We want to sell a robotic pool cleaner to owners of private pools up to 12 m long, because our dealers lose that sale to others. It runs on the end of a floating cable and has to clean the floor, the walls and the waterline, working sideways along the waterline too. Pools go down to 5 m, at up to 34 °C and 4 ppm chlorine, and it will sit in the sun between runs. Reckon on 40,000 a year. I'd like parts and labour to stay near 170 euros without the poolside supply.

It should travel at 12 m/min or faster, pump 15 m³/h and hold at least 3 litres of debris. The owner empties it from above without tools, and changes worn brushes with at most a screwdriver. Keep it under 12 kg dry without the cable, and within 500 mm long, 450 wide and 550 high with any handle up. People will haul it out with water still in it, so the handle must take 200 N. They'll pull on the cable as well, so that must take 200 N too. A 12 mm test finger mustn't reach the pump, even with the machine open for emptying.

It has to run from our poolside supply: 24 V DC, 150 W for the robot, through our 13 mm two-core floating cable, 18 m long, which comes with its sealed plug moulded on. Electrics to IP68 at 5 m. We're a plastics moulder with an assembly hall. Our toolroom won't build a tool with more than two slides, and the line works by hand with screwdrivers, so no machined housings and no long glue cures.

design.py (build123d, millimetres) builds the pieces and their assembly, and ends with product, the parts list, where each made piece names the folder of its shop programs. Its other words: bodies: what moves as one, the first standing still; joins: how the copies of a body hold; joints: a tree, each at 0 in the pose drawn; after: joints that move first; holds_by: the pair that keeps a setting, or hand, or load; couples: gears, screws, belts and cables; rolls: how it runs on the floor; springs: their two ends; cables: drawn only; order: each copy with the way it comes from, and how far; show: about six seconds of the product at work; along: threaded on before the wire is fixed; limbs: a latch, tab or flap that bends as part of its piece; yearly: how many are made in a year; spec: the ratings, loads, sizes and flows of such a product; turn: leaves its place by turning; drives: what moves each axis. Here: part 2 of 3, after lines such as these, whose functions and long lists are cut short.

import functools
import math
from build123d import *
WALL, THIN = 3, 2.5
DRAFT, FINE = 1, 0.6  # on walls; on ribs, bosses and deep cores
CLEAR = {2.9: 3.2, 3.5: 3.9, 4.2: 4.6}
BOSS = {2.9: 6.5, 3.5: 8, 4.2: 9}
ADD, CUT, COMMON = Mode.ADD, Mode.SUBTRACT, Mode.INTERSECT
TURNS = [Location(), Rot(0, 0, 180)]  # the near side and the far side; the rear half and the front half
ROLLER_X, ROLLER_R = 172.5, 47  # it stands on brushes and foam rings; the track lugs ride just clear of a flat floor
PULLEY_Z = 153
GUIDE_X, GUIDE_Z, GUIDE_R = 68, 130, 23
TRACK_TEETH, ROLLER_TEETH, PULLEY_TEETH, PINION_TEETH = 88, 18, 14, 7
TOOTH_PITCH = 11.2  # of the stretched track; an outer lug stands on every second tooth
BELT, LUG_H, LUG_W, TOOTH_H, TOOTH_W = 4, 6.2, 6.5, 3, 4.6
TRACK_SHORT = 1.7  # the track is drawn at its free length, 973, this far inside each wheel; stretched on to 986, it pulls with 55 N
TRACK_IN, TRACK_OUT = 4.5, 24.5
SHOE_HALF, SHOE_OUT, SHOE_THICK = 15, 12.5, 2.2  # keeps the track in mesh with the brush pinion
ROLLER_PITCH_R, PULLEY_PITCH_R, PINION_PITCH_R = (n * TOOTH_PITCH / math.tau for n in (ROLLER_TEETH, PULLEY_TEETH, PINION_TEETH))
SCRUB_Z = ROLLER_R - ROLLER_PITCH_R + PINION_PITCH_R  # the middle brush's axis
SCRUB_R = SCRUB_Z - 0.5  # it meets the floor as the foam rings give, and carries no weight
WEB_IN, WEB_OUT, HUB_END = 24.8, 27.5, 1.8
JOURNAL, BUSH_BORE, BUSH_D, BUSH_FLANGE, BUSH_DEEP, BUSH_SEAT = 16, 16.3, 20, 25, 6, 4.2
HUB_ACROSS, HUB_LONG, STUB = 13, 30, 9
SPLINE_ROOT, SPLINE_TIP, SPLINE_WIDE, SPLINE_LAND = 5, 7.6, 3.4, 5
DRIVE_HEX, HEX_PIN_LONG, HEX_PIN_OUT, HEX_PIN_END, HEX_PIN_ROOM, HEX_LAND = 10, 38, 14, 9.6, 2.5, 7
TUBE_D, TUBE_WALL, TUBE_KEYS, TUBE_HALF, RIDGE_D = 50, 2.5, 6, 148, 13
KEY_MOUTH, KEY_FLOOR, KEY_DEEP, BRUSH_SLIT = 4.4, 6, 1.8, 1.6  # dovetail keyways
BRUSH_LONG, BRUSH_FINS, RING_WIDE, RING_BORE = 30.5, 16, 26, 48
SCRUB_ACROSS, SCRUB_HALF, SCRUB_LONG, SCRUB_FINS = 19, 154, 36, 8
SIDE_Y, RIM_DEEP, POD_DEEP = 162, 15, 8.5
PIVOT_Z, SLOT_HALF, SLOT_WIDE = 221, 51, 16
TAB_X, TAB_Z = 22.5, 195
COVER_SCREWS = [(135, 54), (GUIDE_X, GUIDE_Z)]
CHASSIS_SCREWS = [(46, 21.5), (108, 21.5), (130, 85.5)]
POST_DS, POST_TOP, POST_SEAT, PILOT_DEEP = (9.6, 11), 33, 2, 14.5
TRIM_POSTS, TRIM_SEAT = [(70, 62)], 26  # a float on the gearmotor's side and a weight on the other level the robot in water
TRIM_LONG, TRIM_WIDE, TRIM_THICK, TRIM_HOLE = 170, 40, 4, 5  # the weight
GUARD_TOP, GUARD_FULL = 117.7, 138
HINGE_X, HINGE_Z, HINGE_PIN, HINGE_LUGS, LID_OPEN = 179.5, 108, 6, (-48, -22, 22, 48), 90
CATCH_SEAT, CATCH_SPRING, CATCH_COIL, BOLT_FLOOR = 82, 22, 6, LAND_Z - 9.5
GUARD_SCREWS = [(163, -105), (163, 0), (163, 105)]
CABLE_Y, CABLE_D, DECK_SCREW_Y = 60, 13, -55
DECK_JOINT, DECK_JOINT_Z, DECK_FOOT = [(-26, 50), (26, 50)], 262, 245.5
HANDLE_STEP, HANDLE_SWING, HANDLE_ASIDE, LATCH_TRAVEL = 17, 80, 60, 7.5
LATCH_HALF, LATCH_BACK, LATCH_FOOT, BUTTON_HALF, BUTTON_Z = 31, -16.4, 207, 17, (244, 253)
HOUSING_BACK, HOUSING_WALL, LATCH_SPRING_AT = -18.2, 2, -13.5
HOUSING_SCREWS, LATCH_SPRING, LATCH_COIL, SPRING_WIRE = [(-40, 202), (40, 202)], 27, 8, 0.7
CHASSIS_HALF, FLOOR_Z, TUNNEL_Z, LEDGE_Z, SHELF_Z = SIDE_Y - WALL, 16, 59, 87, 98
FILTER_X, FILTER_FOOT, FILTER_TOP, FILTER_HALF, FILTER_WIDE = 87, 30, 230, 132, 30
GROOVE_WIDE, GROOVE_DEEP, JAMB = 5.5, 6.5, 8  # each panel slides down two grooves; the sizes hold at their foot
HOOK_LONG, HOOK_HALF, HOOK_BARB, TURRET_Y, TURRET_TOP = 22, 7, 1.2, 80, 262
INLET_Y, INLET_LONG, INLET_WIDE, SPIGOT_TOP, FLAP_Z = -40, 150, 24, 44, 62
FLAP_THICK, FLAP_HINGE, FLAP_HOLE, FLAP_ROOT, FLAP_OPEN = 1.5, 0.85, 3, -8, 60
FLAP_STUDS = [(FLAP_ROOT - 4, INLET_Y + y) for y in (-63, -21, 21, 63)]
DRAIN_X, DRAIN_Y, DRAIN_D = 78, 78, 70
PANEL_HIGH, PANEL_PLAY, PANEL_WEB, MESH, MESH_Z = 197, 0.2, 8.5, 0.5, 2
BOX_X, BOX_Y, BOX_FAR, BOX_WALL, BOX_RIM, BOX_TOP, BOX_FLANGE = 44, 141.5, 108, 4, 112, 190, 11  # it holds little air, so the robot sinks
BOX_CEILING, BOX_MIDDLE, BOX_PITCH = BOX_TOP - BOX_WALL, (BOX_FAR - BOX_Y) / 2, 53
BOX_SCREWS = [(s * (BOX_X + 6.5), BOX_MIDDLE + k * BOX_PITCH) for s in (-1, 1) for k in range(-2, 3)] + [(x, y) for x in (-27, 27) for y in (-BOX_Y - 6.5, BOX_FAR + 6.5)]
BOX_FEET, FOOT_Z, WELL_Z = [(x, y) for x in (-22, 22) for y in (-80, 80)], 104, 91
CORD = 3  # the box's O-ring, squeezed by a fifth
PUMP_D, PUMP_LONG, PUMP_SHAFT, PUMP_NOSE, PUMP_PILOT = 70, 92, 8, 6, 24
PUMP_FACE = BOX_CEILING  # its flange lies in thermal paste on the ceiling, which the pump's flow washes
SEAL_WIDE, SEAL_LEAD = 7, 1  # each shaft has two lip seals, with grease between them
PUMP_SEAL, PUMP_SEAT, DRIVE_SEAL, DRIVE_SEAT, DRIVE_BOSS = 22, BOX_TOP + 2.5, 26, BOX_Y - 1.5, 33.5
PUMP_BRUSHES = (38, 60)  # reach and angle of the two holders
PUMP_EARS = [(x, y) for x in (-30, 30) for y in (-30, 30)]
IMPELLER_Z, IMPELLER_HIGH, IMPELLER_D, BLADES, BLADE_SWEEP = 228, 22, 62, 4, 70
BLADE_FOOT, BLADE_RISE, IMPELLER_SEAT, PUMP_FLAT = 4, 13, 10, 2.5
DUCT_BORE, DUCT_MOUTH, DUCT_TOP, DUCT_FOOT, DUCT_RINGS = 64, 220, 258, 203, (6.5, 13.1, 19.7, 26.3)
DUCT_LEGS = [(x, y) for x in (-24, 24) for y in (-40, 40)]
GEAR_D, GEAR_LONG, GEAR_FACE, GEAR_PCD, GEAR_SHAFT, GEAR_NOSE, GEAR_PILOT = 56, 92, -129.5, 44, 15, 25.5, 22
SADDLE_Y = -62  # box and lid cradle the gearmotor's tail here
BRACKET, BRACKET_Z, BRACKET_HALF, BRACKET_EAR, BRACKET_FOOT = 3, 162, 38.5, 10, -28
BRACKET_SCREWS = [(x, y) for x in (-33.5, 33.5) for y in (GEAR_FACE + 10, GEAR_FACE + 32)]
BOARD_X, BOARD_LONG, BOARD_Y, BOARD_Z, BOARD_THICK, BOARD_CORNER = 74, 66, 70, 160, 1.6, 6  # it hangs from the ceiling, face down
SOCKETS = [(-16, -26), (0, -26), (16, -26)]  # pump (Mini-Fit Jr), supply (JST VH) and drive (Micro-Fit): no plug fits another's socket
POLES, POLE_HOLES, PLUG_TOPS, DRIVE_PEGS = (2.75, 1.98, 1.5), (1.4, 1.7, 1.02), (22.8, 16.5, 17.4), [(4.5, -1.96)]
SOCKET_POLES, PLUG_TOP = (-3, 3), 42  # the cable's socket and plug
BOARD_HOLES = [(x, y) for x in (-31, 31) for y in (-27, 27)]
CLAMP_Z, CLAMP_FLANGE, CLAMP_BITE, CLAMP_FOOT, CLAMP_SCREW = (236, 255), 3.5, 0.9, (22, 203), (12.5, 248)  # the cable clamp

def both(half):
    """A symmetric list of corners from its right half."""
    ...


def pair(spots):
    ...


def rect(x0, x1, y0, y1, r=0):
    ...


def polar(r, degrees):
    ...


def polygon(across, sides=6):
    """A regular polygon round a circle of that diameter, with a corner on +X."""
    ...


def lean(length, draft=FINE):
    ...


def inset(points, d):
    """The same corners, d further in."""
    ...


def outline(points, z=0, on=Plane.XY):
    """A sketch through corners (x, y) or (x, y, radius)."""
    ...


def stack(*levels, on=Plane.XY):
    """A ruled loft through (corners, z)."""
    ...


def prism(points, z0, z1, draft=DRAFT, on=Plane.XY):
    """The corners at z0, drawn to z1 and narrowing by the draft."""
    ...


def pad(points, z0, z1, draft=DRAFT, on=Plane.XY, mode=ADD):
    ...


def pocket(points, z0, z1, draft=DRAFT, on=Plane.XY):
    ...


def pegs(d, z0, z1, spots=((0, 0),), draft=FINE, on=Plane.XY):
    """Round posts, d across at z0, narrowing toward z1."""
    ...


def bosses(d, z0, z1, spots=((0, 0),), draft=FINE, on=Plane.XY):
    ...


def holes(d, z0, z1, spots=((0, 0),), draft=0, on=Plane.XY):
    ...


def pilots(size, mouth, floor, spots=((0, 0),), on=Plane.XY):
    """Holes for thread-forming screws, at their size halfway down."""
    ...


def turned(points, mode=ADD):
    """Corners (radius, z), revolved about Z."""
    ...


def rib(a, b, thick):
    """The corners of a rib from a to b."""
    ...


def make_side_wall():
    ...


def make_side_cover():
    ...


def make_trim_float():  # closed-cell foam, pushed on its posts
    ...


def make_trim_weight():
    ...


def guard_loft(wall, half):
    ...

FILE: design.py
def make_latch_housing():
    """Its rim lies on the side wall all round, so the pump draws no water through the handle's slot."""
    floor, neck, side, pod = LATCH_FOOT - LATCH_SPRING, BUTTON_HALF + 0.5, LATCH_HALF + 0.3, PIVOT_Z - SLOT_WIDE / 2 - THIN - 0.1
    room = both([(side, floor), (side, 238.2), (neck, 238.2), (neck, BUTTON_Z[1] + 3)])
    with BuildPart() as housing:
        pad(inset(room, -HOUSING_WALL), HOUSING_BACK, -WALL - 0.1, FINE)
        pad(inset(room, -HOUSING_WALL), HOUSING_BACK, HOUSING_BACK - HOUSING_WALL)
        for x, z in HOUSING_SCREWS:
            pad(rect(x - 8, x + 8, z - 6, z + 6, 3), HOUSING_BACK, HOUSING_BACK - HOUSING_WALL)
        pocket(room, HOUSING_BACK, 0, -FINE)
        pocket(rect(-50, 50, pod, 270), -POD_DEEP - 0.1, 0, -FINE)
        pocket(rect(-50, 50, 240.4, 270), -RIM_DEEP - 0.1, 0, -FINE)
        pocket(rect(-50, 50, BUTTON_Z[1], 270), HOUSING_BACK - HOUSING_WALL, 0, 0)
        for s in (-1, 1):
            pad(rect(s * (LATCH_COIL / 2 + 0.7), s * (LATCH_COIL / 2 + 2.5), floor - 1, LATCH_FOOT - LATCH_TRAVEL - 1), HOUSING_BACK, LATCH_SPRING_AT + 3)  # guide the spring
            pad(rect(s * TAB_X - 2.7, s * TAB_X + 2.7, TAB_Z - 0.8, TAB_Z + 1.4), HOUSING_BACK, -1, FINE)  # these show in the side wall's two small windows
        holes(CLEAR[3.5], HOUSING_BACK, HOUSING_BACK - HOUSING_WALL, HOUSING_SCREWS)
    return housing.part


# ---- Tracks, wheels and brushes
TRACK_SIDE = [(ROLLER_X - TRACK_SHORT, ROLLER_R, ROLLER_PITCH_R), (GUIDE_X, GUIDE_Z, TRACK_SHORT - GUIDE_R - LUG_H - BELT / 2)]
TRACK_WHEELS = both([*TRACK_SIDE, (0, PULLEY_Z - TRACK_SHORT, PULLEY_PITCH_R)])


def track_line(out=0):
    """The track's pitch line, or a line beside it, from the middle of the lower run: round the rollers, under the guide wheels, over the pulley."""
    runs = [math.degrees(math.atan2(z1 - z0, x1 - x0) - math.asin((r1 - r0) / math.hypot(x1 - x0, z1 - z0)))
            for (x0, z0, r0), (x1, z1, r1) in zip(TRACK_WHEELS[-1:] + TRACK_WHEELS, TRACK_WHEELS)]
    start = here = Vector(0, ROLLER_R - ROLLER_PITCH_R - out)
    edges = []
    for (x, z, r), a, b in zip(TRACK_WHEELS, runs, runs[1:] + runs[:1]):
        wrap = (b - a) % 360 if r > 0 else -((a - b) % 360)
        arc = [Vector(x, z) + Vector(*polar(r + out, a + wrap * t - 90)) for t in (0, 0.5, 1)]
        edges += [Edge.make_line(here, arc[0]), Edge.make_three_point_arc(*arc)]
        here = arc[2]
    return Wire([*edges, Edge.make_line(here, start)])


@functools.cache
def track_teeth():
    """Where each inner tooth stands, and the track's heading there."""
    line = track_line()
    return [(line @ t, math.degrees(math.atan2((line % t).Y, (line % t).X))) for t in (k / TRACK_TEETH for k in range(TRACK_TEETH))]


def in_mesh(x, z, toward):
    """The angle of the track's tooth that lies nearest a wheel's side `toward`."""
    spot = min((p for p, _ in track_teeth()), key=lambda p: (p - Vector(x, z) - Vector(*polar(25, toward))).length)
    return math.degrees(math.atan2(spot.Y - z, spot.X - x))


def make_track():
    """Polyurethane of 95 Shore A: 4 % stretch at the gearmotor's rated torque."""
    places = [Location(p, (0, 0, heading)) for p, heading in track_teeth()]
    tooth = outline(both([(TOOTH_W / 2, 0), (TOOTH_W / 2, BELT / 2), (TOOTH_W / 2 - 1, BELT / 2 + TOOTH_H)]))
    lug = outline(both([(LUG_W / 2 - 0.2, -BELT / 2 - LUG_H, 0.8), (LUG_W / 2 + 0.1, -0.5)]))
    with BuildPart() as track:
        with BuildSketch(Plane.XY.offset(TRACK_IN)):
            add(Face(track_line(BELT / 2), [track_line(-BELT / 2)]))
            add([tooth.moved(p) for p in places] + [lug.moved(p) for p in places[::2]])
        extrude(amount=TRACK_OUT - TRACK_IN)
        with BuildSketch(Plane.XY.offset(TRACK_IN)):  # each lug has a notch at its root for the shoe
            add(Face(track_line(BELT / 2 + SHOE_THICK + 1), [track_line(BELT / 2)]))
        extrude(amount=SHOE_OUT + 0.8 - TRACK_IN, mode=CUT)
    return track.part


def toothed(teeth, over=-0.05):
    """The rim of a wheel for the track, with a gap on +X; its tips stand `over` the track's inner face."""
    tip = teeth * TOOTH_PITCH / math.tau - BELT / 2 + over
    root = tip - TOOTH_H - 0.4
    wide, narrow = math.degrees(math.asin((TOOTH_W / 2 + 0.55) / tip)), math.degrees(math.asin((TOOTH_W / 2 - 0.55) / root))
    return [polar(r, 360 * k / teeth + a) for k in range(teeth) for r, a in ((tip, -wide), (root, -narrow), (root, narrow), (tip, wide))]


def track_wheel(teeth):
    tip = teeth * TOOTH_PITCH / math.tau - BELT / 2
    inside = tip - TOOTH_H - 2.6
    with BuildPart() as wheel:
        bosses(2 * tip + 3.5, WEB_IN, WEB_OUT, draft=0)  # web and outer flange
        pad(toothed(teeth), WEB_IN, TRACK_IN - 0.5, FINE)
        holes(2 * inside, TRACK_IN - 0.5, WEB_IN, draft=DRAFT)
        bosses(JOURNAL + 1.3, WEB_IN, HUB_END, draft=DRAFT)
        add([prism(rib(polar(6.5, a), polar(inside + 1, a), 2.2), WEB_IN, TRACK_IN, FINE) for a in range(0, 360, 60)])
        add([prism(rib(polar(6.5, a), polar(12.3, a), 1.7), TRACK_IN, HUB_END, FINE) for a in range(0, 360, 60)])  # these bear on the bush
        bosses(JOURNAL + 0.1, HUB_END, -BUSH_DEEP - 0.3)
        holes(STUB + 0.4, WEB_OUT, HEX_PIN_OUT + THIN, draft=FINE)
    return wheel.part


def spline(play=0):
    """Six straight-sided teeth; on the wheel they run parallel for a short land, then with the draft."""
    half = SPLINE_WIDE / 2 + play
    tooth = [(SPLINE_ROOT + play, -half), (SPLINE_TIP + play, -half), (SPLINE_TIP + play, half), (SPLINE_ROOT + play, half)]
    return [polar(math.hypot(x, y), a + math.degrees(math.atan2(y, x))) for a in range(0, 360, 60) for x, y in tooth]


def make_roller_wheel():
    with BuildPart() as wheel:
        add(track_wheel(ROLLER_TEETH))
        pad(spline(0.1), -BUSH_DEEP - 0.3, -BUSH_DEEP - SPLINE_LAND, 0)  # drives the roller
        pad(spline(0.1), -BUSH_DEEP - SPLINE_LAND, -HUB_LONG, FINE)
        turned([(SPLINE_ROOT + 0.6, -HUB_LONG), (SPLINE_TIP + 1, -HUB_LONG), (SPLINE_TIP + 1, 4 - HUB_LONG)], CUT)  # lead-in
        holes(STUB - 0.2, HEX_PIN_OUT + THIN, THIN - BUSH_DEEP, draft=FINE)
        holes(6, THIN - BUSH_DEEP, -HUB_LONG, draft=FINE)
    return wheel.part


def make_centre_pulley():
    with BuildPart() as pulley:
        add(track_wheel(PULLEY_TEETH))
        pocket(polygon(DRIVE_HEX + 0.05), HEX_PIN_OUT - HEX_LAND, HEX_PIN_OUT, 0)  # a close land, then the least draft: 12 MPa at the rated torque, once the pin has bedded in
        pocket(polygon(DRIVE_HEX + 0.05), HEX_PIN_OUT - HEX_LAND, -BUSH_DEEP - 0.3, -0.55)
        pocket(polygon(DRIVE_HEX + 1.5), -BUSH_DEEP - 0.3, 0.9 - BUSH_DEEP, 30)
    return pulley.part


def make_brush_pinion():
    """Its shank has as many flats as it has teeth, so both pinions are in step however they go in. The teeth lie over the shoe."""
    with BuildPart() as pinion:
        bosses(26, HUB_END, TRACK_IN - 0.3, draft=0)
        pad(toothed(PINION_TEETH, 0.45), TRACK_IN - 0.3, SHOE_OUT, FINE)
        bosses(13.8, SHOE_OUT, WEB_IN)
        bosses(JOURNAL + 0.1, HUB_END, -BUSH_DEEP - 0.3)
        pad(polygon(HUB_ACROSS, PINION_TEETH), -BUSH_DEEP - 0.3, -HUB_LONG, FINE)
        turned([(HUB_ACROSS / 2 - 0.9, -HUB_LONG), (HUB_ACROSS / 2 + 1.5, -HUB_LONG), (HUB_ACROSS / 2 + 1.5, 4 - HUB_LONG)], CUT)  # lead-in
        holes(STUB - 0.2, -HUB_LONG, WEB_IN - THIN, draft=FINE)
    return pinion.part


def make_guide_wheel():
    web, post, end = HUB_END + THIN, POST_DS[1] / 2, POST_TOP - POST_SEAT - 0.4
    with BuildPart() as wheel:
        turned([(post + 0.15, HUB_END), (GUIDE_R + 5, HUB_END), (GUIDE_R + 5, TRACK_IN - 0.3), (GUIDE_R, TRACK_IN - 0.3), (GUIDE_R - 0.25, WEB_OUT),
                (GUIDE_R - 2.3, WEB_OUT), (GUIDE_R - 2.55, web), (post + 2.9, web), (post + 2.6, end), (post + 0.5, end)])
        add([prism(rib(polar(7.5, a), polar(GUIDE_R - 1.5, a), 1.8), web - 1, TRACK_OUT - 6, FINE) for a in range(0, 360, 60)])
    return wheel.part


def bush_notches():
    return [prism(rect(s * 12.5 - 3, s * 12.5 + 3, -2.5, 2.5), -BUSH_SEAT - 0.15, HUB_END, -DRAFT) for s in (-1, 1)]


def make_bush():
    """It snaps into the side wall by two barbs; a notch in its flange lies on the wall's key."""
    r, bore, top = BUSH_D / 2 - 0.04, BUSH_BORE / 2, HUB_END - 0.3
    with BuildPart() as barbs:
        turned([(bore + 0.5, -BUSH_DEEP), (r - 0.4, -BUSH_DEEP), (r + 0.55, -BUSH_SEAT - 0.5), (r + 0.55, -BUSH_SEAT - 0.15), (bore + 0.5, -BUSH_SEAT - 0.15)])
        pad(rect(-15, 15, -2, 2), -BUSH_SEAT, -BUSH_DEEP - 1, mode=COMMON)
    with BuildPart() as bush:
        turned([(bore + lean(BUSH_DEEP), -BUSH_DEEP), (r - 0.4, -BUSH_DEEP), (r - lean(BUSH_DEEP), 0.7 - BUSH_DEEP), (r, 0), (BUSH_FLANGE / 2, 0), (BUSH_FLANGE / 2, top),
                (bore + 0.4, top), (bore, 0)])
        add(barbs.part)
        add(bush_notches(), mode=CUT)
    return bush.part


def make_hex_pin():
    with BuildPart() as pin:
        pad(polygon(DRIVE_HEX), 0, HEX_PIN_LONG, 0)
        r = HEX_PIN_END / 2
        turned([(0, 0), (r, 0), (r + 1, 1), (r + 1, HEX_PIN_LONG - 1), (r, HEX_PIN_LONG), (0, HEX_PIN_LONG)], COMMON)
    return pin.part


def keyed_round(keys):
    """The roller tube's circle, less a dovetail (mouth, floor, depth) at each of its keyways."""
    r = TUBE_D / 2
    with BuildSketch() as shape:
        Circle(r)
        for k, (mouth, floor, deep) in enumerate(keys):
            half = [(r + 1, mouth / 2), (r - 0.3, mouth / 2), (r - deep, floor / 2)]
            add(outline([*half, *[(x, -y) for x, y in half[::-1]]]), rotation=360 * k / TUBE_KEYS, mode=CUT)
    return shape.sketch


TUBE_RIDGES = [polar(TUBE_D / 2 + 2.2, 360 * k / TUBE_KEYS) for k in range(TUBE_KEYS)]  # behind each keyway; they drive the plugs


def make_roller_tube():
    with BuildPart() as tube:
        extrude(keyed_round([(KEY_MOUTH, KEY_FLOOR, KEY_DEEP)] * TUBE_KEYS), TUBE_HALF, both=True)
        with BuildSketch():
            Circle(TUBE_D / 2 - TUBE_WALL)
            with Locations(*TUBE_RIDGES):
                Circle(RIDGE_D / 2, mode=CUT)
        extrude(amount=TUBE_HALF, both=True, mode=CUT)
    return tube.part


def make_roller_plug():
    """z = 0 is the tube's end."""
    r, out = TUBE_D / 2 - TUBE_WALL - 0.1, SIDE_Y - BUSH_DEEP - 0.5 - TUBE_HALF
    with BuildPart() as plug:
        bosses(66, 0, THIN, draft=0)  # holds the brushes on
        bosses(2 * r + 0.1, 0, -18, draft=DRAFT)
        holes(RIDGE_D + 0.6, -18, 0, TUBE_RIDGES, FINE)
        holes(2 * r - 7.8, -18, 0, draft=DRAFT)
        bosses(20.5, 0, -18, draft=DRAFT)
        bosses(20.5, THIN, out, draft=DRAFT)
        add([prism(rib(polar(9, a), polar(r - 3, a), 1.8), 0, -15, FINE) for a in range(0, 360, 60)])
        pocket(spline(0.22), out, -18, FINE)  # the wheel slides in; the side cover keeps it there
        holes(2 * SPLINE_TIP + 1.6, out, out - 3, draft=45)
        holes(6, THIN, -1, [polar(14.3, a) for a in range(30, 360, 60)])  # the tube floods and drains by these
    return plug.part


def finned(hub, reach, fins, long, notches, deep):
    """A soft brush: fins on a sleeve. Notches part each fin's edge into blades; they are shallow and ramped, to strip from the mould."""
    fin = prism([(hub - 1, -1.4), (reach, -0.85), (reach, 0.85), (hub - 1, 1.4)], 0, long, FINE)
    with BuildPart() as brush:
        bosses(2 * hub, 0, long)
        with PolarLocations(0, fins):
            add(fin)
        for z in (long * (k + 1) / (notches + 1) for k in range(notches)):
            turned([(reach - deep, z), (reach + 1, z - 2 * (deep + 1)), (reach + 1, z + 1)], CUT)
    return brush.part


def make_roller_brush():
    """It is slit through its one dovetail key: pinch the key, and it peels off the tube with the roller in place."""
    plain, dovetail = (KEY_MOUTH - 0.4, KEY_MOUTH - 0.4, KEY_DEEP - 0.4), (KEY_MOUTH - 0.2, KEY_FLOOR - 0.4, KEY_DEEP - 0.2)
    with BuildPart() as brush:
        add(finned(TUBE_D / 2 + 2.7, ROLLER_R, BRUSH_FINS, BRUSH_LONG, 2, 2))
        extrude(keyed_round([plain, dovetail, *[plain] * (TUBE_KEYS - 2)]), BRUSH_LONG, mode=CUT)
        pocket(rib((0, 0), polar(TUBE_D / 2 + 4, 360 / TUBE_KEYS), BRUSH_SLIT), 0, BRUSH_LONG, 0)
    return brush.part


def make_climbing_ring():
    with BuildPart() as ring:  # as it is when wet; it is stretched over the tube
        with BuildSketch():
            Circle(ROLLER_R)
            Circle(RING_BORE / 2, mode=CUT)
        extrude(amount=RING_WIDE)
    return ring.part


def make_scrubber_tube():
    with BuildPart() as tube:
        pad(polygon(SCRUB_ACROSS, PINION_TEETH), -SCRUB_HALF, SCRUB_HALF, 0)
        pocket(polygon(HUB_ACROSS + 0.3, PINION_TEETH), -SCRUB_HALF, SCRUB_HALF, 0)
    return tube.part


def make_scrubber_brush():
    with BuildPart() as brush:
        add(finned(SCRUB_ACROSS / 2 + 3.3, SCRUB_R, SCRUB_FINS, SCRUB_LONG, 2, 1.5))
        pocket(polygon(SCRUB_ACROSS - 0.2, PINION_TEETH), 0, SCRUB_LONG, 0)
    return brush.part


# ---- Chassis and filter cartridges
def make_chassis():
    under = [(32.3, TUNNEL_Z, 4), (33, FLOOR_Z, 2), (122.3, FLOOR_Z, 5), (123.5, LEDGE_Z), (145, LEDGE_Z), (158, SHELF_Z), (196, SHELF_Z)]
    over = [(196, SHELF_Z + WALL), (157, SHELF_Z + WALL), (144, LEDGE_Z + WALL), (120.5, LEDGE_Z + WALL, 2), (119.3, FLOOR_Z + WALL, 2), (36, FLOOR_Z + WALL), (35.3, TUNNEL_Z + WALL, 5)]
    section = [(0, TUNNEL_Z), *under, *over, (0, TUNNEL_Z + WALL)]
    inlet = rect(FILTER_X - INLET_WIDE / 2, FILTER_X + INLET_WIDE / 2, INLET_Y - INLET_LONG / 2, INLET_Y + INLET_LONG / 2, 2)
    floor, drain, web = FLOOR_Z + WALL, (DRAIN_X, DRAIN_Y), FILTER_HALF - GROOVE_DEEP
    ramp = [(web + 0.5, floor - 1), (web + 1, 55), (web + 18.3, 85), (web + 20.5, 85), (web + 21.5, floor - 1)]
    with BuildPart() as half:
        pad(section, -CHASSIS_HALF, CHASSIS_HALF, 0, Plane.XZ)
        corner = prism([(145, LEDGE_Z), (196, LEDGE_Z), (196, SHELF_Z + 1), (157.5, SHELF_Z + 1), (145, LEDGE_Z + 1)], -CHASSIS_HALF, CHASSIS_HALF, 0, Plane.XZ)
        for s in (-1, 1):  # beside the brush the shelf steps down, under the lid's cheek and the guard's end
            add(corner & prism(rect(140, 200, s * (TUBE_HALF + 10.6) - 10, s * (TUBE_HALF + 10.6) + 10), SHELF_Z + WALL, LEDGE_Z))
            pocket(rect(143, 200, s * (TUBE_HALF + 13.2) - 10, s * (TUBE_HALF + 13.2) + 10), SHELF_Z + WALL + 0.5, LEDGE_Z + WALL)
        add(prism(rect(180, 200, -SIDE_Y, SIDE_Y), LEDGE_Z - 1, SHELF_Z + WALL + 1, 0) - guard_loft(THIN + 0.2, CHASSIS_HALF + 0.5), mode=CUT)  # its edge closes the hull against the guard
        saddle = [(HINGE_X - 8, SHELF_Z + 1), (HINGE_X + 2.5, SHELF_Z + 1), (HINGE_X + 2.3, HINGE_Z - HINGE_PIN / 2 - 0.1), (HINGE_X - HINGE_PIN / 2 - 0.15, HINGE_Z - HINGE_PIN / 2 - 0.1, 3),
                  (HINGE_X - HINGE_PIN / 2 - 0.25, HINGE_Z + 3.5), (HINGE_X - 7.5, HINGE_Z + 3.5)]
        for y in (y + math.copysign(7.7, y) for y in HINGE_LUGS):
            add(prism(saddle, -60, 60, 0, Plane.XZ) & prism(rect(160, 190, y - 1.7, y + 1.7), SHELF_Z, GUARD_TOP))
        for s in (-1, 1):
            pad(rect(FILTER_X - 27, FILTER_X + 33, s * 126 - 1.2, s * 126 + 1.2), floor - 1, FILTER_FOOT)  # the cartridge stands on these
            for x in (FILTER_X - 12, FILTER_X + 12):  # and is led down these 30 degree ramps
                add(prism([(s * y, z) for y, z in ramp], x - 3, x + 3, 0, Plane.YZ) & prism(rect(x - 1.6, x + 1.6, -SIDE_Y, SIDE_Y), floor - 1, LEDGE_Z, FINE))
            for x, z in CHASSIS_SCREWS:  # lugs for the side wall's screws
                root, way = (floor - 1, 1) if z < TUNNEL_Z else (LEDGE_Z + 1, -1)
                lug = [(x - 4.6, root), (x + 4.6, root), (x + 4.4, z + way * 4.5, 4.3), (x - 4.4, z + way * 4.5, 4.3)]
                add(prism(lug, -CHASSIS_HALF, CHASSIS_HALF, 0, Plane.XZ) & prism(rect(x - 9, x + 9, s * CHASSIS_HALF - 17, s * CHASSIS_HALF + 17), root, z + way * 5))
            pilots(4.2, -s * CHASSIS_HALF, s * (PILOT_DEEP - CHASSIS_HALF), CHASSIS_SCREWS, Plane.XZ)
        add(stack((inset(inlet, -THIN), floor - 1), (inset(inlet, -2.2), SPIGOT_TOP - 2.5), (inset(inlet, -0.9), SPIGOT_TOP)))
        add(stack((inset(inlet, -4), FLOOR_Z), (inset(inlet, -0.1), floor + 0.5), (inset(inlet, 0.3), SPIGOT_TOP)), mode=CUT)
        with BuildPart(mode=CUT):  # the hull drains here when it is lifted
            bosses(DRAIN_D - 12, FLOOR_Z, floor, [drain], 0)
            holes(16, FLOOR_Z, floor, [drain])
            add([prism(rib(Vector(drain) + polar(4, a), Vector(drain) + polar(40, a), 3.5), FLOOR_Z, floor, 0) for a in range(0, 360, 60)], mode=CUT)
        holes(6, FLOOR_Z, floor, [drain])
        holes(CLEAR[3.5], SHELF_Z, SHELF_Z + WALL, GUARD_SCREWS)
        feet = [p for p in BOX_FEET if p[0] > 0]  # pillars for the motor unit
        bosses(16, TUNNEL_Z + 1, FOOT_Z, feet, DRAFT)
        holes(10.6, TUNNEL_Z, FOOT_Z - WALL, feet, DRAFT)
        holes(CLEAR[4.2], FOOT_Z - WALL, FOOT_Z, feet)
        add(half.part, rotation=(0, 0, 180))
    return half.part


def make_drain_valve():
    """A rubber umbrella: the pump sucks it shut. z = 0 is the chassis's underside."""
    with BuildPart() as valve:
        turned([(0, -THIN), (10, -THIN), (DRAIN_D / 2, -1.1), (DRAIN_D / 2, 0), (2.9, 0), (2.9, WALL), (3.7, WALL), (2.2, WALL + 4), (1.8, WALL + 7), (0, WALL + 7)])
    return valve.part


FILTER_SPREAD = lean(FILTER_TOP - FILTER_FOOT)  # by this the walls and grooves open toward the top
GROOVE_OUT, GROOVE_IN = FILTER_WIDE - THIN, FILTER_WIDE - THIN - GROOVE_WIDE
CAP_END = FILTER_HALF + FILTER_SPREAD
CATCH_RIB = CAP_END - 2.6


def make_cartridge():
    """The tray with its inlet chimney, and two ends of hat section whose grooves hold the panels; x = 0 is its middle."""
    end = [(FILTER_WIDE, FILTER_HALF), (GROOVE_IN - THIN, FILTER_HALF), (GROOVE_IN - THIN, FILTER_HALF - GROOVE_DEEP)]
    tray, floor, lip = both([*[(x, -y) for x, y in end[::-1]], *end]), FILTER_FOOT + THIN, FILTER_FOOT + 16
    chimney = rect(-INLET_WIDE / 2 - 2.7, INLET_WIDE / 2 + 2.7, INLET_Y - INLET_LONG / 2 - 2.7, INLET_Y + INLET_LONG / 2 + 2.7, 4.5)
    web, hook = FILTER_HALF - GROOVE_DEEP + FILTER_SPREAD - 1, FILTER_TOP - HOOK_LONG
    with BuildPart() as frame:
        add(stack((inset(tray, 1.2), FILTER_FOOT), (tray, FILTER_FOOT + 2), (inset(tray, -FILTER_SPREAD), FILTER_TOP)))
        pocket(inset(tray, THIN), floor, FILTER_TOP, -FINE)
        for s in (-1, 1):
            pocket(rect(s * (GROOVE_IN + 3), s * 45, JAMB - FILTER_HALF, FILTER_HALF - JAMB), lip, FILTER_TOP, -FINE)  # the sides are open for the panels
            pad(rect(s * (GROOVE_IN - 2.1), s * (GROOVE_IN - 0.1), -web + 2, web - 2), floor - 1, floor + 6)  # the panel's foot stands behind this
            catch = [(s * web, hook), (s * (CATCH_RIB - 0.25), hook), (s * CATCH_RIB, FILTER_TOP - 4), (s * (web + 2), FILTER_TOP), (s * web, FILTER_TOP)]
            for x in (-4, 4):  # the cap's hook takes the lower ends of these
                add(prism(catch, x - 2, x + 2, 0, Plane.YZ) & prism(rect(x - 1.1, x + 1.1, -150, 150), FILTER_TOP, hook, FINE))
        pad(inset(chimney, -2.2), floor - 1, FLAP_Z)  # stands off centre, so the cartridge goes in one way only
        add(stack((inset(chimney, -1.8), FILTER_FOOT), (chimney, FILTER_FOOT + 3), (inset(chimney, 0.4), FLAP_Z - THIN)), mode=CUT)
        pocket(rect(FLAP_ROOT, INLET_WIDE / 2 + 1, INLET_Y - INLET_LONG / 2 + 1, INLET_Y + INLET_LONG / 2 - 1, 2), FLAP_Z - THIN, FLAP_Z, 0)
        holes(FLAP_HOLE, FLAP_Z - THIN, FLAP_Z, FLAP_STUDS)
    return frame.part


def make_cartridge_cap():
    top, grip, turrets = FILTER_TOP + THIN, rect(-8, 8, -40, 40, 6), [(0, -TURRET_Y), (0, TURRET_Y)]
    outer, inner, edge = GROOVE_OUT + FILTER_SPREAD, GROOVE_IN - FILTER_SPREAD, FILTER_WIDE + FILTER_SPREAD
    jamb, web, barb = CAP_END - JAMB - 0.3, CAP_END - GROOVE_DEEP - THIN - 0.3, FILTER_TOP - HOOK_LONG - 0.1
    skirt = [(outer + 0.05, FILTER_TOP), (outer + 0.15, FILTER_TOP - 7), (edge - 1.2, FILTER_TOP - 10), (edge - 0.15, FILTER_TOP - 10), (edge, FILTER_TOP)]
    ridge = [(inner - 0.05, FILTER_TOP), (inner - 0.15, FILTER_TOP - 4), (inner - 1.3, FILTER_TOP - 7), (inner - 2.2, FILTER_TOP - 7), (inner - 2.3, FILTER_TOP)]
    hook = [(CATCH_RIB + 0.4, FILTER_TOP), (CATCH_RIB + 0.15, barb), (CATCH_RIB - 0.25 - HOOK_BARB, barb), (CATCH_RIB - 0.2 - HOOK_BARB, barb - 0.8), (CATCH_RIB + 1.2, barb - 5.5),
            (CAP_END + 3.5, barb - 12), (CAP_END + 5, barb - 10.6), (CAP_END + 0.3, barb - 4), (CAP_END, FILTER_TOP)]
    with BuildPart() as cap:
        pad(rect(-edge, edge, -CAP_END, CAP_END), FILTER_TOP, top)
        pad(grip, top, top + 16, 3)
        pocket(inset(grip, 2), FILTER_TOP, top + 14, 3)
        bosses(13, top, TURRET_TOP, turrets, 3)  # the shut lid bears on these and keeps the cartridge on its spigot
        holes(9, FILTER_TOP, TURRET_TOP - 2, turrets, 3)
        for s in (-1, 1):
            for section, half in ((skirt, jamb), (ridge, web)):  # the panel's head lies between these two
                add(prism([(s * x, z) for x, z in section], -CAP_END, CAP_END, 0, Plane.XZ) & prism(rect(-40, 40, -half, half), FILTER_TOP, FILTER_TOP - 10, 4))
            add(prism([(s * y, z) for y, z in hook], -10, 10, 0, Plane.YZ) & prism(rect(-HOOK_HALF, HOOK_HALF, -150, 150), FILTER_TOP, barb - 12, FINE))  # 4 N on its tab free it
            pocket(rect(-HOOK_HALF - 0.5, HOOK_HALF + 0.5, s * (CATCH_RIB - 1.9), s * (CATCH_RIB + 0.4)), FILTER_TOP, top, -FINE)
    return cap.part


def panel_shape():
    foot = FILTER_HALF - THIN - 0.3
    return both([(foot, -PANEL_HIGH / 2, 2), (foot + lean(PANEL_HIGH), PANEL_HIGH / 2, 2)])


def mesh_shape():
    return [(x, y, 2) for x, y, _ in inset(panel_shape(), 5)]


def make_filter_mesh():
    with BuildPart() as mesh:
        pad(mesh_shape(), MESH_Z, MESH_Z + MESH, 0)
    return mesh.part


def make_filter_panel():
    """z = 0 is its outer face; the frame is moulded over the mesh, and its rim thickens upward as the grooves widen."""
    shape, half, foot = panel_shape(), PANEL_HIGH / 2, GROOVE_WIDE - 2 * PANEL_PLAY
    head = foot + 2 * lean(PANEL_HIGH)
    with BuildPart() as panel:
        pad(shape, 0, head, -DRAFT)
        pocket(inset(shape, 2.2), 4, head + 0.1, -DRAFT)
        pocket([(-half - 1, foot), (half + 1, head), (half + 1, head + 1), (-half - 1, head + 1)], -150, 150, 0, Plane.YZ)
        pocket(inset(shape, 9), 0, 4.1, 0)
        for x, y in ((1, 0), (0, 1), (1, 1), (1, -1)):
            reach = Vector(x * (FILTER_HALF - 10), y * (half - 7))
            pad(rib(-reach, reach, 5), 0, MESH_Z, 0)
            pad(rib(-reach, reach, 2.2), MESH_Z, PANEL_WEB)
        add(make_filter_mesh(), mode=CUT)
    return panel.part


def make_inlet_flap():
    r = FLAP_HOLE / 2
    with BuildPart() as stud:  # its barb snaps under the chimney's roof
        turned([(0, 0), (r - 0.05, 0), (r - 0.05, -THIN), (r + 0.55, -THIN), (r - 0.6, -THIN - 3), (0, -THIN - 3)])
    with BuildPart() as flap:
        pad(rect(-INLET_WIDE / 2 - 4.5, INLET_WIDE / 2 + 4.5, INLET_Y - INLET_LONG / 2 - 3, INLET_Y + INLET_LONG / 2 + 3, 3), 0, FLAP_THICK, 0)
        pocket(rect(FLAP_ROOT - 1.5, FLAP_ROOT + 5, -FILTER_HALF, FILTER_HALF), FLAP_THICK, FLAP_HINGE, 20)  # 2 mbar lift it at this hinge
        with Locations(*FLAP_STUDS):
            add(stud.part)
    return flap.part


# ---- Motor unit
BOX = rect(-BOX_X, BOX_X, -BOX_Y, BOX_FAR, 12)
BOX_EDGE = inset(BOX, -BOX_FLANGE)
WELL = rect(-36.5, 36.5, -44, 44, 30)
SACHET = rect(-32, 32, -130, -89, 5)
SEAL_DEEP = 2 * SEAL_WIDE + SEAL_LEAD
BOARD_PILLARS = [(x, BOARD_Y + y) for x, y in BOARD_HOLES]
CLAMP_FEET = pair([(CLAMP_FOOT[0], CABLE_Y)])


def seal_seat(d, floor, spot=(0, 0), on=Plane.XY):
    """The bore for two lip seals, with the 15 degree lead-in of DIN 3760."""
    holes(d, floor, floor + SEAL_DEEP, [spot], on=on)
    holes(d + 2 * lean(SEAL_LEAD, 15), floor + SEAL_DEEP, floor + SEAL_DEEP - SEAL_LEAD, [spot], 15, on)


def saddle(root, tip):
    """A rib that cradles the gearmotor's can."""
    return prism(rect(-22, 22, SADDLE_Y - 1.6, SADDLE_Y + 1.6), root, tip, FINE) - pegs(GEAR_D - 1.7, -SADDLE_Y - 3, -SADDLE_Y + 3, [(0, PULLEY_Z)], 0, Plane.XZ)

def make_motor_box():
    flange, end = BOX_RIM + BOX_WALL, Plane.XZ
    with BuildPart() as box:
        pad(BOX, BOX_RIM, BOX_TOP, FINE)
        fillet(box.faces().sort_by(Axis.Z)[-1].edges(), 3)
        pad(BOX_EDGE, BOX_RIM, flange)
        bosses(BOSS[3.5], flange - 1, flange + 11, BOX_SCREWS)
        for y in (BOX_MIDDLE + (k + 0.5) * BOX_PITCH for k in range(-2, 2)):  # stiffen the long walls against 5 m of water
            add(prism(both([(BOX_X + 8, flange - 1), (BOX_X, BOX_TOP - 10)]), -160, 160, 0, end) & prism(rect(-60, 60, y - 2, y + 2), BOX_RIM, BOX_TOP, FINE))
        pocket(inset(BOX, BOX_WALL), BOX_RIM, BOX_CEILING, FINE)
        pilots(3.5, BOX_RIM, flange + 9, BOX_SCREWS)
        bosses(PUMP_SEAL + 7.5, BOX_TOP - 1, PUMP_SEAT + SEAL_DEEP)  # pump shaft: seal seat outside, pilot for the motor inside
        seal_seat(PUMP_SEAL, PUMP_SEAT)
        holes(PUMP_SHAFT + 1, BOX_CEILING, PUMP_SEAT)
        holes(PUMP_PILOT + 0.1, BOX_CEILING, BOX_CEILING + 3.2)
        bosses(BOSS[3.5] + 0.3, BOX_TOP - 1, BOX_TOP + 12, PUMP_EARS)
        pilots(3.5, BOX_CEILING, BOX_TOP + 9.5, PUMP_EARS)
        bosses(DRIVE_BOSS, BOX_Y - 3, DRIVE_SEAT + SEAL_DEEP, [(0, PULLEY_Z)], on=end)  # drive shaft: one pin forms the seal seat and the bore for the gearmotor's pilot
        seal_seat(DRIVE_SEAL, DRIVE_SEAT, (0, PULLEY_Z), end)
        holes(GEAR_PILOT + 0.1, BOX_Y, BOX_Y - 7, [(0, PULLEY_Z)], on=end)
        add(saddle(BOX_CEILING + 1, PULLEY_Z + 16))
        holes(20.2, BOX_CEILING, BOX_TOP, [(0, CABLE_Y)], FINE)  # for the M20 socket
        for size, spots, z in ((2.9, BOARD_PILLARS, BOARD_Z), (3.5, BRACKET_SCREWS, BRACKET_Z)):
            bosses(BOSS[size] + 0.4, BOX_CEILING + 1, z, spots)
            pilots(size, z, BOX_CEILING, spots)
        for x, y in BRACKET_SCREWS:
            pad(rib((x * 1.08, y), (x * 1.2, y), 3), BOX_CEILING + 1, BRACKET_Z + 2, FINE)
        for spots, z in ((DUCT_LEGS, DUCT_FOOT), (CLAMP_FEET, CLAMP_FOOT[1])):
            bosses(BOSS[3.5], BOX_TOP - 1, z, spots)
            pilots(3.5, z, BOX_TOP, spots)
    return box.part


def make_box_lid():
    under, groove = BOX_RIM - BOX_WALL, BOX_RIM - 0.8 * CORD
    ring = lambda outer, inner, z0, z1: prism(inset(BOX, outer), z0, z1) - prism(inset(BOX, inner), z1, z0)
    with BuildPart() as lid:
        pad(BOX_EDGE, BOX_RIM, under)
        add(ring(-1.8, 4.2, under + 0.1, under - 1.2))
        add(ring(BOX_WALL + 0.3, BOX_WALL + 2.6, BOX_RIM - 0.5, BOX_RIM + 3))  # pilot in the box
        add(ring(-1, 3, BOX_RIM, groove), mode=CUT)
        pad(inset(WELL, -WALL), under + 1, WELL_Z - WALL)  # the pump motor hangs in this well
        pocket(WELL, BOX_RIM, WELL_Z)
        for y in (SADDLE_Y, -SADDLE_Y):
            pad(rect(-38.5, 38.5, y - 1.3, y + 1.3), BOX_RIM - 1, BOX_RIM + 2.5)
        add(saddle(BOX_RIM - 1, PULLEY_Z - 16))
        pad(inset(SACHET, -2), BOX_RIM - 1, BOX_RIM + 6)  # grips the desiccant
        pocket(inset(SACHET, 0.1), BOX_RIM + 6, BOX_RIM)
        bosses(BOSS[4.2] + 1, under + 1, FOOT_Z, BOX_FEET)
        bosses(BOSS[4.2], BOX_RIM - 1, BOX_RIM + 9, BOX_FEET)
        pilots(4.2, FOOT_Z, BOX_RIM + 6.5, BOX_FEET)
        holes(CLEAR[3.5], under, BOX_RIM, BOX_SCREWS)
    return lid.part


def make_box_seal():
    path = outline(inset(BOX, 1)).outer_wire()
    with BuildPart() as seal:
        with BuildSketch(Plane(path @ 0, z_dir=path % 0)):
            Circle(CORD / 2)
        sweep(path=path)
    return seal.part


def blades(r0, r1, under, over):
    """Left-handed screw faces between two radii, so that they lift as they turn about +Z; under and over are the heights at the leading edge."""
    cut = lambda turn, t: outline(rect(r0, r1, under + BLADE_RISE * t, over + BLADE_RISE * t), on=Plane.XZ.rotated((0, 0, turn - BLADE_SWEEP * t))).outer_wire()
    return [Solid.make_loft([cut(360 * k / BLADES, t) for t in (0, 0.25, 0.5, 0.75, 1)]) for k in range(BLADES)]


def make_impeller():
    with BuildPart() as impeller:
        turned([(0, 0), (6.3, 0), (6.5, IMPELLER_HIGH / 2), (6.3, IMPELLER_HIGH), (0, IMPELLER_HIGH)])
        add(blades(5, IMPELLER_D / 2, BLADE_FOOT, BLADE_FOOT + THIN))
        add(pegs(PUMP_NOSE + 0.25, 0, IMPELLER_SEAT)[0] & prism(rect(-4, PUMP_FLAT + 0.13, -4, 4), 0, IMPELLER_SEAT, FINE), mode=CUT)  # on the shaft's flat
        holes(3.3, IMPELLER_SEAT, IMPELLER_HIGH)
        holes(7.4, IMPELLER_HIGH, IMPELLER_SEAT + THIN, draft=DRAFT)
    return impeller.part


def make_pump_duct():
    r, post, post_top, throat = DUCT_BORE / 2, (0, DECK_SCREW_Y), DECK_JOINT_Z + 3, DUCT_MOUTH + 6
    with BuildPart() as bore:  # six vanes and four rings in its mouth, 4.8 mm apart, keep a finger's tapered tip from the impeller
        turned([(0, DUCT_MOUTH), (r + 4.2, DUCT_MOUTH), (r, throat), (r + 0.4, DUCT_TOP), (0, DUCT_TOP)])
        for ring in DUCT_RINGS:
            turned([(ring - 0.8, DUCT_MOUTH), (ring + 0.8, DUCT_MOUTH), (ring + 0.9, throat), (ring - 0.9, throat)], CUT)
        add([prism(rib(polar(DUCT_RINGS[0], a), polar(r + 6, a), 1.9), throat, DUCT_MOUTH) for a in range(0, 360, 60)], mode=CUT)
    with BuildPart() as duct:
        bosses(13, DUCT_MOUTH, DUCT_MOUTH + 12, DUCT_LEGS, DRAFT)
        bosses(13, DUCT_MOUTH, DUCT_FOOT, DUCT_LEGS, DRAFT)
        bosses(BOSS[3.5] + 1.8, DUCT_MOUTH, post_top, [post], DRAFT)
        for spot, top in [(leg, DUCT_MOUTH + 11) for leg in DUCT_LEGS] + [(post, DUCT_TOP - 4)]:
            way = Vector(spot).normalized()
            pad(rib(way * (r + 1), Vector(spot) - way * 3, 3), DUCT_MOUTH, top, FINE)
        turned([(0, DUCT_MOUTH), (r + 7, DUCT_MOUTH), (r + 7, DUCT_MOUTH + 1.5), (r + 3.1, DUCT_MOUTH + 6.5, 4), (r + 2.6, DUCT_TOP), (0, DUCT_TOP)])
        add(bore.part, mode=CUT)
        sleeve, foot = DUCT_RINGS[0], PUMP_SEAT + SEAL_DEEP + 1
        turned([(sleeve - 0.6, foot), (sleeve + 0.6, foot), (sleeve + 0.7, DUCT_MOUTH + 1), (sleeve - 0.7, DUCT_MOUTH + 1)])  # covers the turning shaft
        holes(8.4, DUCT_MOUTH + 12, DUCT_FOOT + THIN, DUCT_LEGS, DRAFT)
        holes(CLEAR[3.5], DUCT_FOOT, DUCT_MOUTH, DUCT_LEGS)
        holes(4.8, DUCT_MOUTH, post_top - 13, [post], FINE)
        pilots(3.5, post_top, post_top - 13, [post])
    return duct.part


GEAR_HOLES = [polar(GEAR_PCD / 2, a) for a in (45, 135, 225, 315)]
BRACKET_HOLES = [(x, GEAR_FACE - y) for x, y in BRACKET_SCREWS]
BRACKET_BEND, BRACKET_REACH = BRACKET_Z - PULLEY_Z - 2 * BRACKET, 6 - BRACKET_HOLES[1][1]
BRACKET_TAB = [(BRACKET_HALF - BRACKET_EAR, BRACKET_BEND - 4, 1.4), (BRACKET_HALF - BRACKET_EAR - 3, BRACKET_BEND - 4, 1.4), (BRACKET_HALF - BRACKET_EAR - 3, 27, 6)]


def make_motor_bracket():
    """z = 0 is the gearmotor's face; the ears run back under the box's pillars."""
    side, root, ear = BRACKET_HALF - BRACKET_EAR, BRACKET_BEND - 1, BRACKET_BEND + 2 * BRACKET
    profile = [(root, 0), (ear - BRACKET, 0, BRACKET), (ear - BRACKET, -BRACKET_REACH), (ear, -BRACKET_REACH), (ear, BRACKET, 2 * BRACKET), (root, BRACKET)]
    with BuildPart() as bracket:
        pad(both([(BRACKET_HALF, BRACKET_FOOT, 6), (BRACKET_HALF, root), (side, root), *BRACKET_TAB]), 0, BRACKET, 0)
        for x in (-BRACKET_HALF, side):
            pad(profile, x, x + BRACKET_EAR, 0, Plane.YZ)
        fillet(bracket.edges().filter_by(Axis.Y).group_by(Axis.Z)[0], 2)
        holes(GEAR_PILOT + 1, 0, BRACKET)
        holes(5.5, 0, BRACKET, GEAR_HOLES)
        holes(CLEAR[3.5], -ear, BRACKET - ear, BRACKET_HOLES, on=Plane.XZ)
    return bracket.part


def make_control_board():
    with BuildPart() as board:
        pad(rect(-BOARD_X / 2, BOARD_X / 2, -BOARD_LONG / 2, BOARD_LONG / 2, BOARD_CORNER), 0, BOARD_THICK, 0)
        holes(3.2, 0, BOARD_THICK, BOARD_HOLES)
        for (x, y), pole, d in zip(SOCKETS, POLES, POLE_HOLES):
            holes(d, 0, BOARD_THICK, [(x - pole, y), (x + pole, y)])
        holes(1.27, 0, BOARD_THICK, [(SOCKETS[2][0] + x, SOCKETS[2][1] + y) for x, y in pair(DRIVE_PEGS)])
    return board.part


def clamp_fork():
    (reach, foot), r = CLAMP_FOOT, CLEAR[3.5] / 2
    return prism([(reach - 9, -r - 0.15), (reach + r, -r, r - 0.05), (reach + r, r, r - 0.05), (reach - 9, r + 0.15)], foot - 1, foot + 4.5, 0)


def make_cable_clamp():
    """One of two like halves, about the cable's axis. Screwed face to face, their ribs bite the sheath; the struts lead the pull past the plug into the motor box."""
    (low, high), (reach, foot), (side, screw_z), r, across = CLAMP_Z, CLAMP_FOOT, CLAMP_SCREW, CABLE_D / 2, Plane.YZ
    jaw = rect(-side - 4.5, side + 4.5, low, high)
    strut = [(0, low + 0.5), (0, low + 8), (7, low + 7), (reach + 6, foot + 3), (reach + 6, foot + 0.3), (reach - 8, foot + 0.3), (reach - 8, foot + 13)]
    ribs = [p for z in (low + 4, low + 9.5, low + 15) for p in ((r, z - 1.5), (r - CLAMP_BITE, z - 0.4), (r - CLAMP_BITE, z + 0.4), (r, z + 1.5))]
    with BuildPart() as half:
        bosses(2 * r + 6, low, high, draft=0)
        pad(jaw, 0, 20, FINE, across, COMMON)
        pad(jaw, 0, CLAMP_FLANGE, FINE, across)
        bosses(BOSS[3.5], 0, 13, [(-side, screw_z)], on=across)
        for s in (-1, 1):
            add(prism(strut, -20, 20, 0, Plane.XZ) & prism(rect(s * 10, s * 12.9, foot - 1, high), 0, reach + 7, FINE, across))
        pad(rect(-12.6, 12.6, foot, foot + CLAMP_FLANGE), reach - 8, reach + 6, FINE, across)
        add(clamp_fork(), mode=CUT)
        turned([(0, low - 1), (r, low - 1), *ribs, (r, high + 1), (0, high + 1)], CUT)
        holes(CLEAR[3.5], 0, CLAMP_FLANGE, [(side, screw_z)], on=across)
        pilots(3.5, 0, 13, [(-side, screw_z)], across)
    return half.part


# ---- Bought units
PUMP_TIP = IMPELLER_Z + IMPELLER_SEAT - 0.3 - PUMP_FACE


def make_pump_motor():
    r = PUMP_D / 2
    with BuildPart() as motor:
        turned([(0, -PUMP_LONG), (11, -PUMP_LONG, 1), (11, 6 - PUMP_LONG), (r, 6 - PUMP_LONG, 2), (r, 20 - PUMP_LONG), (r - 0.6, 20 - PUMP_LONG), (r - 0.6, -4), (r + 1, -4), (r + 1, 0),
                (PUMP_PILOT / 2, 0), (PUMP_PILOT / 2, 3, 0.8), (0, 3)])
        for a in (45, 135):
            pad([(*p, 5.4) for p in rib(polar(-48, a), polar(48, a), 11)], -4, 0, 0)
        pad(rib(-Vector(polar(*PUMP_BRUSHES)), polar(*PUMP_BRUSHES), 11), 5 - PUMP_LONG, 15 - PUMP_LONG, 0)  # holders of the two carbon brushes
        holes(CLEAR[3.5], -4, 0, PUMP_EARS)
        holes(PUMP_SHAFT + 0.1, 3, -70)
    return motor.part


def make_pump_shaft():
    shoulder = IMPELLER_Z - PUMP_FACE
    with BuildPart() as shaft:
        turned([(0, -70), (PUMP_SHAFT / 2, -70), (PUMP_SHAFT / 2, shoulder - 1.5), (PUMP_SHAFT / 2 - 0.5, shoulder), (PUMP_NOSE / 2, shoulder), (PUMP_NOSE / 2, PUMP_TIP - 0.4),
                (PUMP_NOSE / 2 - 0.4, PUMP_TIP), (0, PUMP_TIP)])
        pocket(rect(PUMP_FLAT, 5, -5, 5), shoulder, PUMP_TIP, 0)
        holes(3, PUMP_TIP, PUMP_TIP - 10)
    return shaft.part


def make_gearmotor():
    r = GEAR_D / 2
    with BuildPart() as motor:
        turned([(0, -GEAR_LONG - 1), (8, -GEAR_LONG - 1), (8, -GEAR_LONG), (r - 1, -GEAR_LONG, 2), (r - 1, -36), (r, -36), (r, 0, 0.5), (GEAR_PILOT / 2, 0), (GEAR_PILOT / 2, 10, 0.8), (0, 10)])
        for x in (-19, 19):  # terminals
            pad(rect(x - 0.4, x + 0.4, -12.5, -7.5), -GEAR_LONG, -GEAR_LONG - 5, 0)
        holes(5, 0, -10, GEAR_HOLES)
        holes(GEAR_SHAFT + 0.1, 10, -20)
    return motor.part


def make_gearmotor_shaft():
    with BuildPart() as shaft:
        turned([(0, -20), (GEAR_SHAFT / 2, -20), (GEAR_SHAFT / 2, GEAR_NOSE - 2), (GEAR_SHAFT / 2 - 1, GEAR_NOSE), (0, GEAR_NOSE)])
        pocket(polygon(DRIVE_HEX + 0.1), GEAR_NOSE, SIDE_Y + HEX_PIN_OUT - HEX_PIN_LONG + GEAR_FACE - HEX_PIN_ROOM, 0)
    return shaft.part


def lip_seal(d, od, w=SEAL_WIDE):
    """DIN 3760 type A; the open side, with the spring, faces the water at +z."""
    r, h = d / 2, (od + 0.3 - d) / 2  # its rubber rim is oversize
    ring = [(0.93, 0), (1, 0.1), (1, 0.9), (0.93, 1), (0.76, 1), (0.72, 0.95), (0.72, 0.28)]
    lip = [(0.3, 0.28), (0.25, 0.42), (0.3, 0.56), (0.4, 0.66), (0.36, 0.88), (0.3, 0.95), (0.23, 0.95), (-0.02, 0.72), (0.205, 0.28), (0.22, 0)]
    with BuildPart() as seal:
        turned([(r + a * h, b * w) for a, b in ring] + [(r + a * w, b * w) for a, b in lip])
    return seal.part


def make_cable_socket():
    """M20 x 1.5 at both ends, with its sealing ring on z = 0."""
    with BuildPart() as socket:
        turned([(0, -12), (9.3, -12), (10, -11.3), (10, 0), (12.5, 0), (12.5, 1), (10, 1), (10, 15.3), (9.3, 16), (7, 16), (7, 7), (0, 7)])
        pad(polygon(25), 1, 5, 0)
        pad(rect(-1, 1, 6, 8), 7, 16, 0)  # keys the plug
        for x in SOCKET_POLES:
            bosses(2.5, 7, 14, [(x, 0)], 0)
            bosses(2.5, -12, -17, [(x, 0)], 0)
    return socket.part


def make_cable_plug():
    """Moulded on the cable; z = 0 is the socket's sealing ring."""
    with BuildPart() as plug:
        turned([(0, 7.3), (6.9, 7.3), (6.9, 16), (10, 16), (10, 6.5), (13, 6.5), (13, 21, 2), (9.5, 21), (8.5, PLUG_TOP), (0, PLUG_TOP)])
        holes(2.5, 7, 14.5, [(x, 0) for x in SOCKET_POLES])
        pocket(rect(-1.1, 1.1, 5.9, 8), 7, 16, 0)
    return plug.part


def make_socket_nut():
    with BuildPart() as nut:
        pad(polygon(26), 0, -6, 0)
        holes(20, 0, -6)
    return nut.part


def make_board_socket():
    with BuildPart() as socket:
        pad(rect(-3.9, 3.9, -3.2, 3.2), 0, 3.2, 0)
        pad(rect(-2.5, 2.5, 3.2, 5), 0, 9.4, 0)  # the latch wall keys the plug
        for x in (-POLES[1], POLES[1]):
            pad(rect(x - 0.57, x + 0.57, -0.57, 0.57), -3.7, 10.9, 0)
    return socket.part


def make_lead_plug():
    with BuildPart() as plug:
        pad(rect(-3.9, 3.9, -3.2, 3.1), 3.2, PLUG_TOPS[1], 0)
        pad(rect(-2, 2, 3, 6.2), 9.6, 15, 0)
        for x in (-POLES[1], POLES[1]):
            pocket(rect(x - 0.56, x + 0.56, -0.56, 0.56), 3.2, 11.2, 0)
    return plug.part


SHROUDS = {0: (4.8, 2.7, 12.8, 4.2, 3.7), 2: (4.8, 2.2, 9.9, 3, 2.5)}  # of the pump's and the drive's socket: half length, half width, height, pitch, tower


def towers(k, grow=0):
    *_, pitch, side = SHROUDS[k]
    return [rect(x - side / 2 - grow, x + side / 2 + grow, -side / 2 - grow, side / 2 + grow) for x in (-pitch / 2, pitch / 2)]


def shrouded_socket(k):
    long, wide, high, *_ = SHROUDS[k]
    with BuildPart() as socket:
        pad(rect(-long, long, -wide, wide), 0, high, 0)
        pad(rect(-1.2, 1.2, wide, wide + 1.2), high - 5, high - 2, 0)  # for the plug's latch
        for tower in towers(k):
            pocket(tower, high, 3, 0)
        for x in (-POLES[k], POLES[k]):
            pad(rect(x - POLE_HOLES[k] / 3, x + POLE_HOLES[k] / 3, -POLE_HOLES[k] / 3, POLE_HOLES[k] / 3), 0, -3.3, 0)
    return socket.part


def shrouded_plug(k):
    _, wide, high, pitch, side = SHROUDS[k]
    with BuildPart() as plug:
        pad(rect(-pitch / 2 - side / 2 - 0.7, pitch / 2 + side / 2 + 0.7, -wide, wide), high, PLUG_TOPS[k], 0)
        for tower in towers(k, 0.01):
            pad(tower, high, 3.5, 0)
        pad([(wide, high + 1), (wide + 1.3, high + 1), (wide + 1.3, high - 5), (wide + 2.4, high - 5), (wide + 2.4, high + 6), (wide, high + 3)], -1.6, 1.6, 0, Plane.YZ)
    return plug.part


def make_pump_socket():
    return shrouded_socket(0)


def make_pump_plug():
    return shrouded_plug(0)


def make_drive_socket():
    return shrouded_socket(2)


def make_drive_plug():
    return shrouded_plug(2)


def make_desiccant():
    with BuildPart() as pack:
        pad(SACHET, 0, 9, 0)
        fillet(pack.faces().sort_by(Axis.Z)[-1].edges(), 4)
    return pack.part


def make_swivel():
    with BuildPart() as swivel:
        turned([(0, 0), (10, 0), (10, 16), (19, 24, 3), (19, 100, 3), (14.1, 100), (14.1, 70), (0, 70)])
    return swivel.part


def make_swivel_rotor():
    with BuildPart() as rotor:
        turned([(0, 70), (14, 70), (14, 118, 3), (10, 118), (9, 140), (0, 140)])
    return rotor.part


def make_cable_float():
    with BuildPart() as ball:
        Sphere(27)
        holes(CABLE_D, -28, 28)
    return ball.part


def make_supply_plug():
    with BuildPart() as plug:
        turned([(0, 0), (9, 0), (13, 22), (13, 52), (17, 52), (17, 72, 2), (11, 72), (11, 84), (9, 84), (9, 73), (0, 73)])
        bosses(2.5, 73, 82, [(-4, 0), (4, 0)], 0)
        pad(rect(-1, 1, 7.5, 9.5), 73, 83, 0)
    return plug.part


def coil(d, long):
    """A spring as it is fitted."""
    with BuildPart() as spring:
        bosses(d, 0, long, draft=0)
        holes(d - 2 * SPRING_WIRE, 0, long)
    return spring.part


def make_latch_spring():
    return coil(LATCH_COIL, LATCH_SPRING)


def make_bolt_spring():
    return coil(CATCH_COIL, CATCH_SPRING)


@functools.cache
def screw(d, long, pointed=True):
    """A cross-recessed pan head."""
    r, high = {3: (2.8, 2.4), 5: (4.75, 3.7)}.get(d, (0.95 * d, 0.83 * d))
    tip = [(0.1 * d, -long), (d / 2, 0.8 * d - long)] if pointed else [(0.38 * d, -long), (d / 2, 0.12 * d - long)]
    with BuildPart() as part:
        turned([(0, -long), *tip, (d / 2, 0), (r, 0), (r, high * 0.55), (r * 0.62, high), (0, high)])
        for a in (0, 90):
            pocket(rib(polar(-0.55 * r, a), polar(0.55 * r, a), 0.24 * d), high, high * 0.45, 8)
    return part.part


# ---- Places
SIDES = [turn * Pos(0, -SIDE_Y, 0) * Rot(90, 0, 0) for turn in TURNS]
UP = Rot(180, 0, 0)  # a screw that is driven from below
ROLLERS = [Pos(x, 0, ROLLER_R) * Rot(90, 0, 0) * Rot(0, 0, in_mesh(x, ROLLER_R, 90 - math.copysign(90, x))) for x in (-ROLLER_X, ROLLER_X)]
SCRUBBER = Pos(0, 0, SCRUB_Z) * Rot(90, 0, 0) * Rot(0, 0, -90)
ENDS = [Location(), Rot(180, 0, 0)]  # the two ends of a roller
BRUSH_ROW = [-3 * BRUSH_LONG + k * BRUSH_LONG for k in range(6)]
RING_ROW = [-3 * BRUSH_LONG - RING_WIDE, 3 * BRUSH_LONG]
FILTERS = [turn * Pos(FILTER_X, 0, 0) for turn in TURNS]
PANEL = Pos(GROOVE_OUT - PANEL_PLAY, 0, FILTER_FOOT + THIN + PANEL_PLAY) * Rot(0, FINE, 0) * Rot(0, 0, -90) * Rot(90, 0, 0) * Pos(0, PANEL_HIGH / 2, 0)
PANELS = [f * turn * PANEL for f in FILTERS for turn in TURNS]
HANDLE = Rot(90, 0, 0)
GEARMOTOR = Pos(0, GEAR_FACE, PULLEY_Z) * Rot(90, 0, 0)
BOARD = Pos(0, BOARD_Y, BOARD_Z) * UP
PLUGS = [BOARD * Pos(x, y, BOARD_THICK) for x, y in SOCKETS]
CLAMPS = [Pos(0, CABLE_Y, 0) * turn for turn in TURNS]
SWIVEL_AT, FLOAT_AT, PLUG_AT = (140, 275, 19), (-55, 275, 27), (-125, 275, 17)


def copies(piece, places):
    return [place * piece for place in places]


def at(spots, z, turn=Location(), frames=(Location(),)):
    return [frame * Pos(x, y, z) * turn for frame in frames for x, y in spots]


if __name__ == "__main__":
    assembly = Compound(children=[
        Location() * make_chassis(),  # Chassis-1
        *copies(make_drain_valve(), at([(DRAIN_X, DRAIN_Y)], FLOOR_Z, frames=TURNS)),  # Drain valve
        *copies(make_side_wall(), SIDES),  # Side wall
        *copies(screw(4.2, 16), at(pair(CHASSIS_SCREWS), 0, frames=SIDES)),  # Wall screw
        *copies(make_bush(), at([*pair([(ROLLER_X, ROLLER_R)]), (0, PULLEY_Z), (0, SCRUB_Z)], 0, frames=SIDES)),  # Bush
        *copies(make_side_cover(), SIDES),  # Side cover
        *copies(screw(4.2, 16), at(pair(COVER_SCREWS), POST_TOP + THIN, frames=SIDES)),  # Cover screw
        SIDES[0] * make_trim_float(),  # Trim float-1
        SIDES[1] * Pos(0, 0, TRIM_SEAT) * make_trim_weight(),  # Trim weight-1
        *copies(screw(4.2, 16), at(pair(TRIM_POSTS), TRIM_SEAT + TRIM_THICK, frames=SIDES[1:])),  # Trim screw
        *copies(make_track(), SIDES),  # Track
        *copies(make_centre_pulley(), at([(0, PULLEY_Z)], 0, Rot(0, 0, 90), SIDES)),  # Centre pulley
        *copies(make_guide_wheel(), at(pair(COVER_SCREWS[1:]), 0, frames=SIDES)),  # Guide wheel
        *copies(make_roller_wheel(), [r * e * Pos(0, 0, SIDE_Y) for r in ROLLERS for e in ENDS]),  # Roller wheel
        *copies(make_roller_tube(), ROLLERS),  # Roller tube
        *copies(make_roller_plug(), [r * e * Pos(0, 0, TUBE_HALF) for r in ROLLERS for e in ENDS]),  # Roller plug
        *copies(make_roller_brush(), [r * Pos(0, 0, z) for r in ROLLERS for z in [-TUBE_HALF, *BRUSH_ROW, TUBE_HALF - BRUSH_LONG]]),  # Roller brush
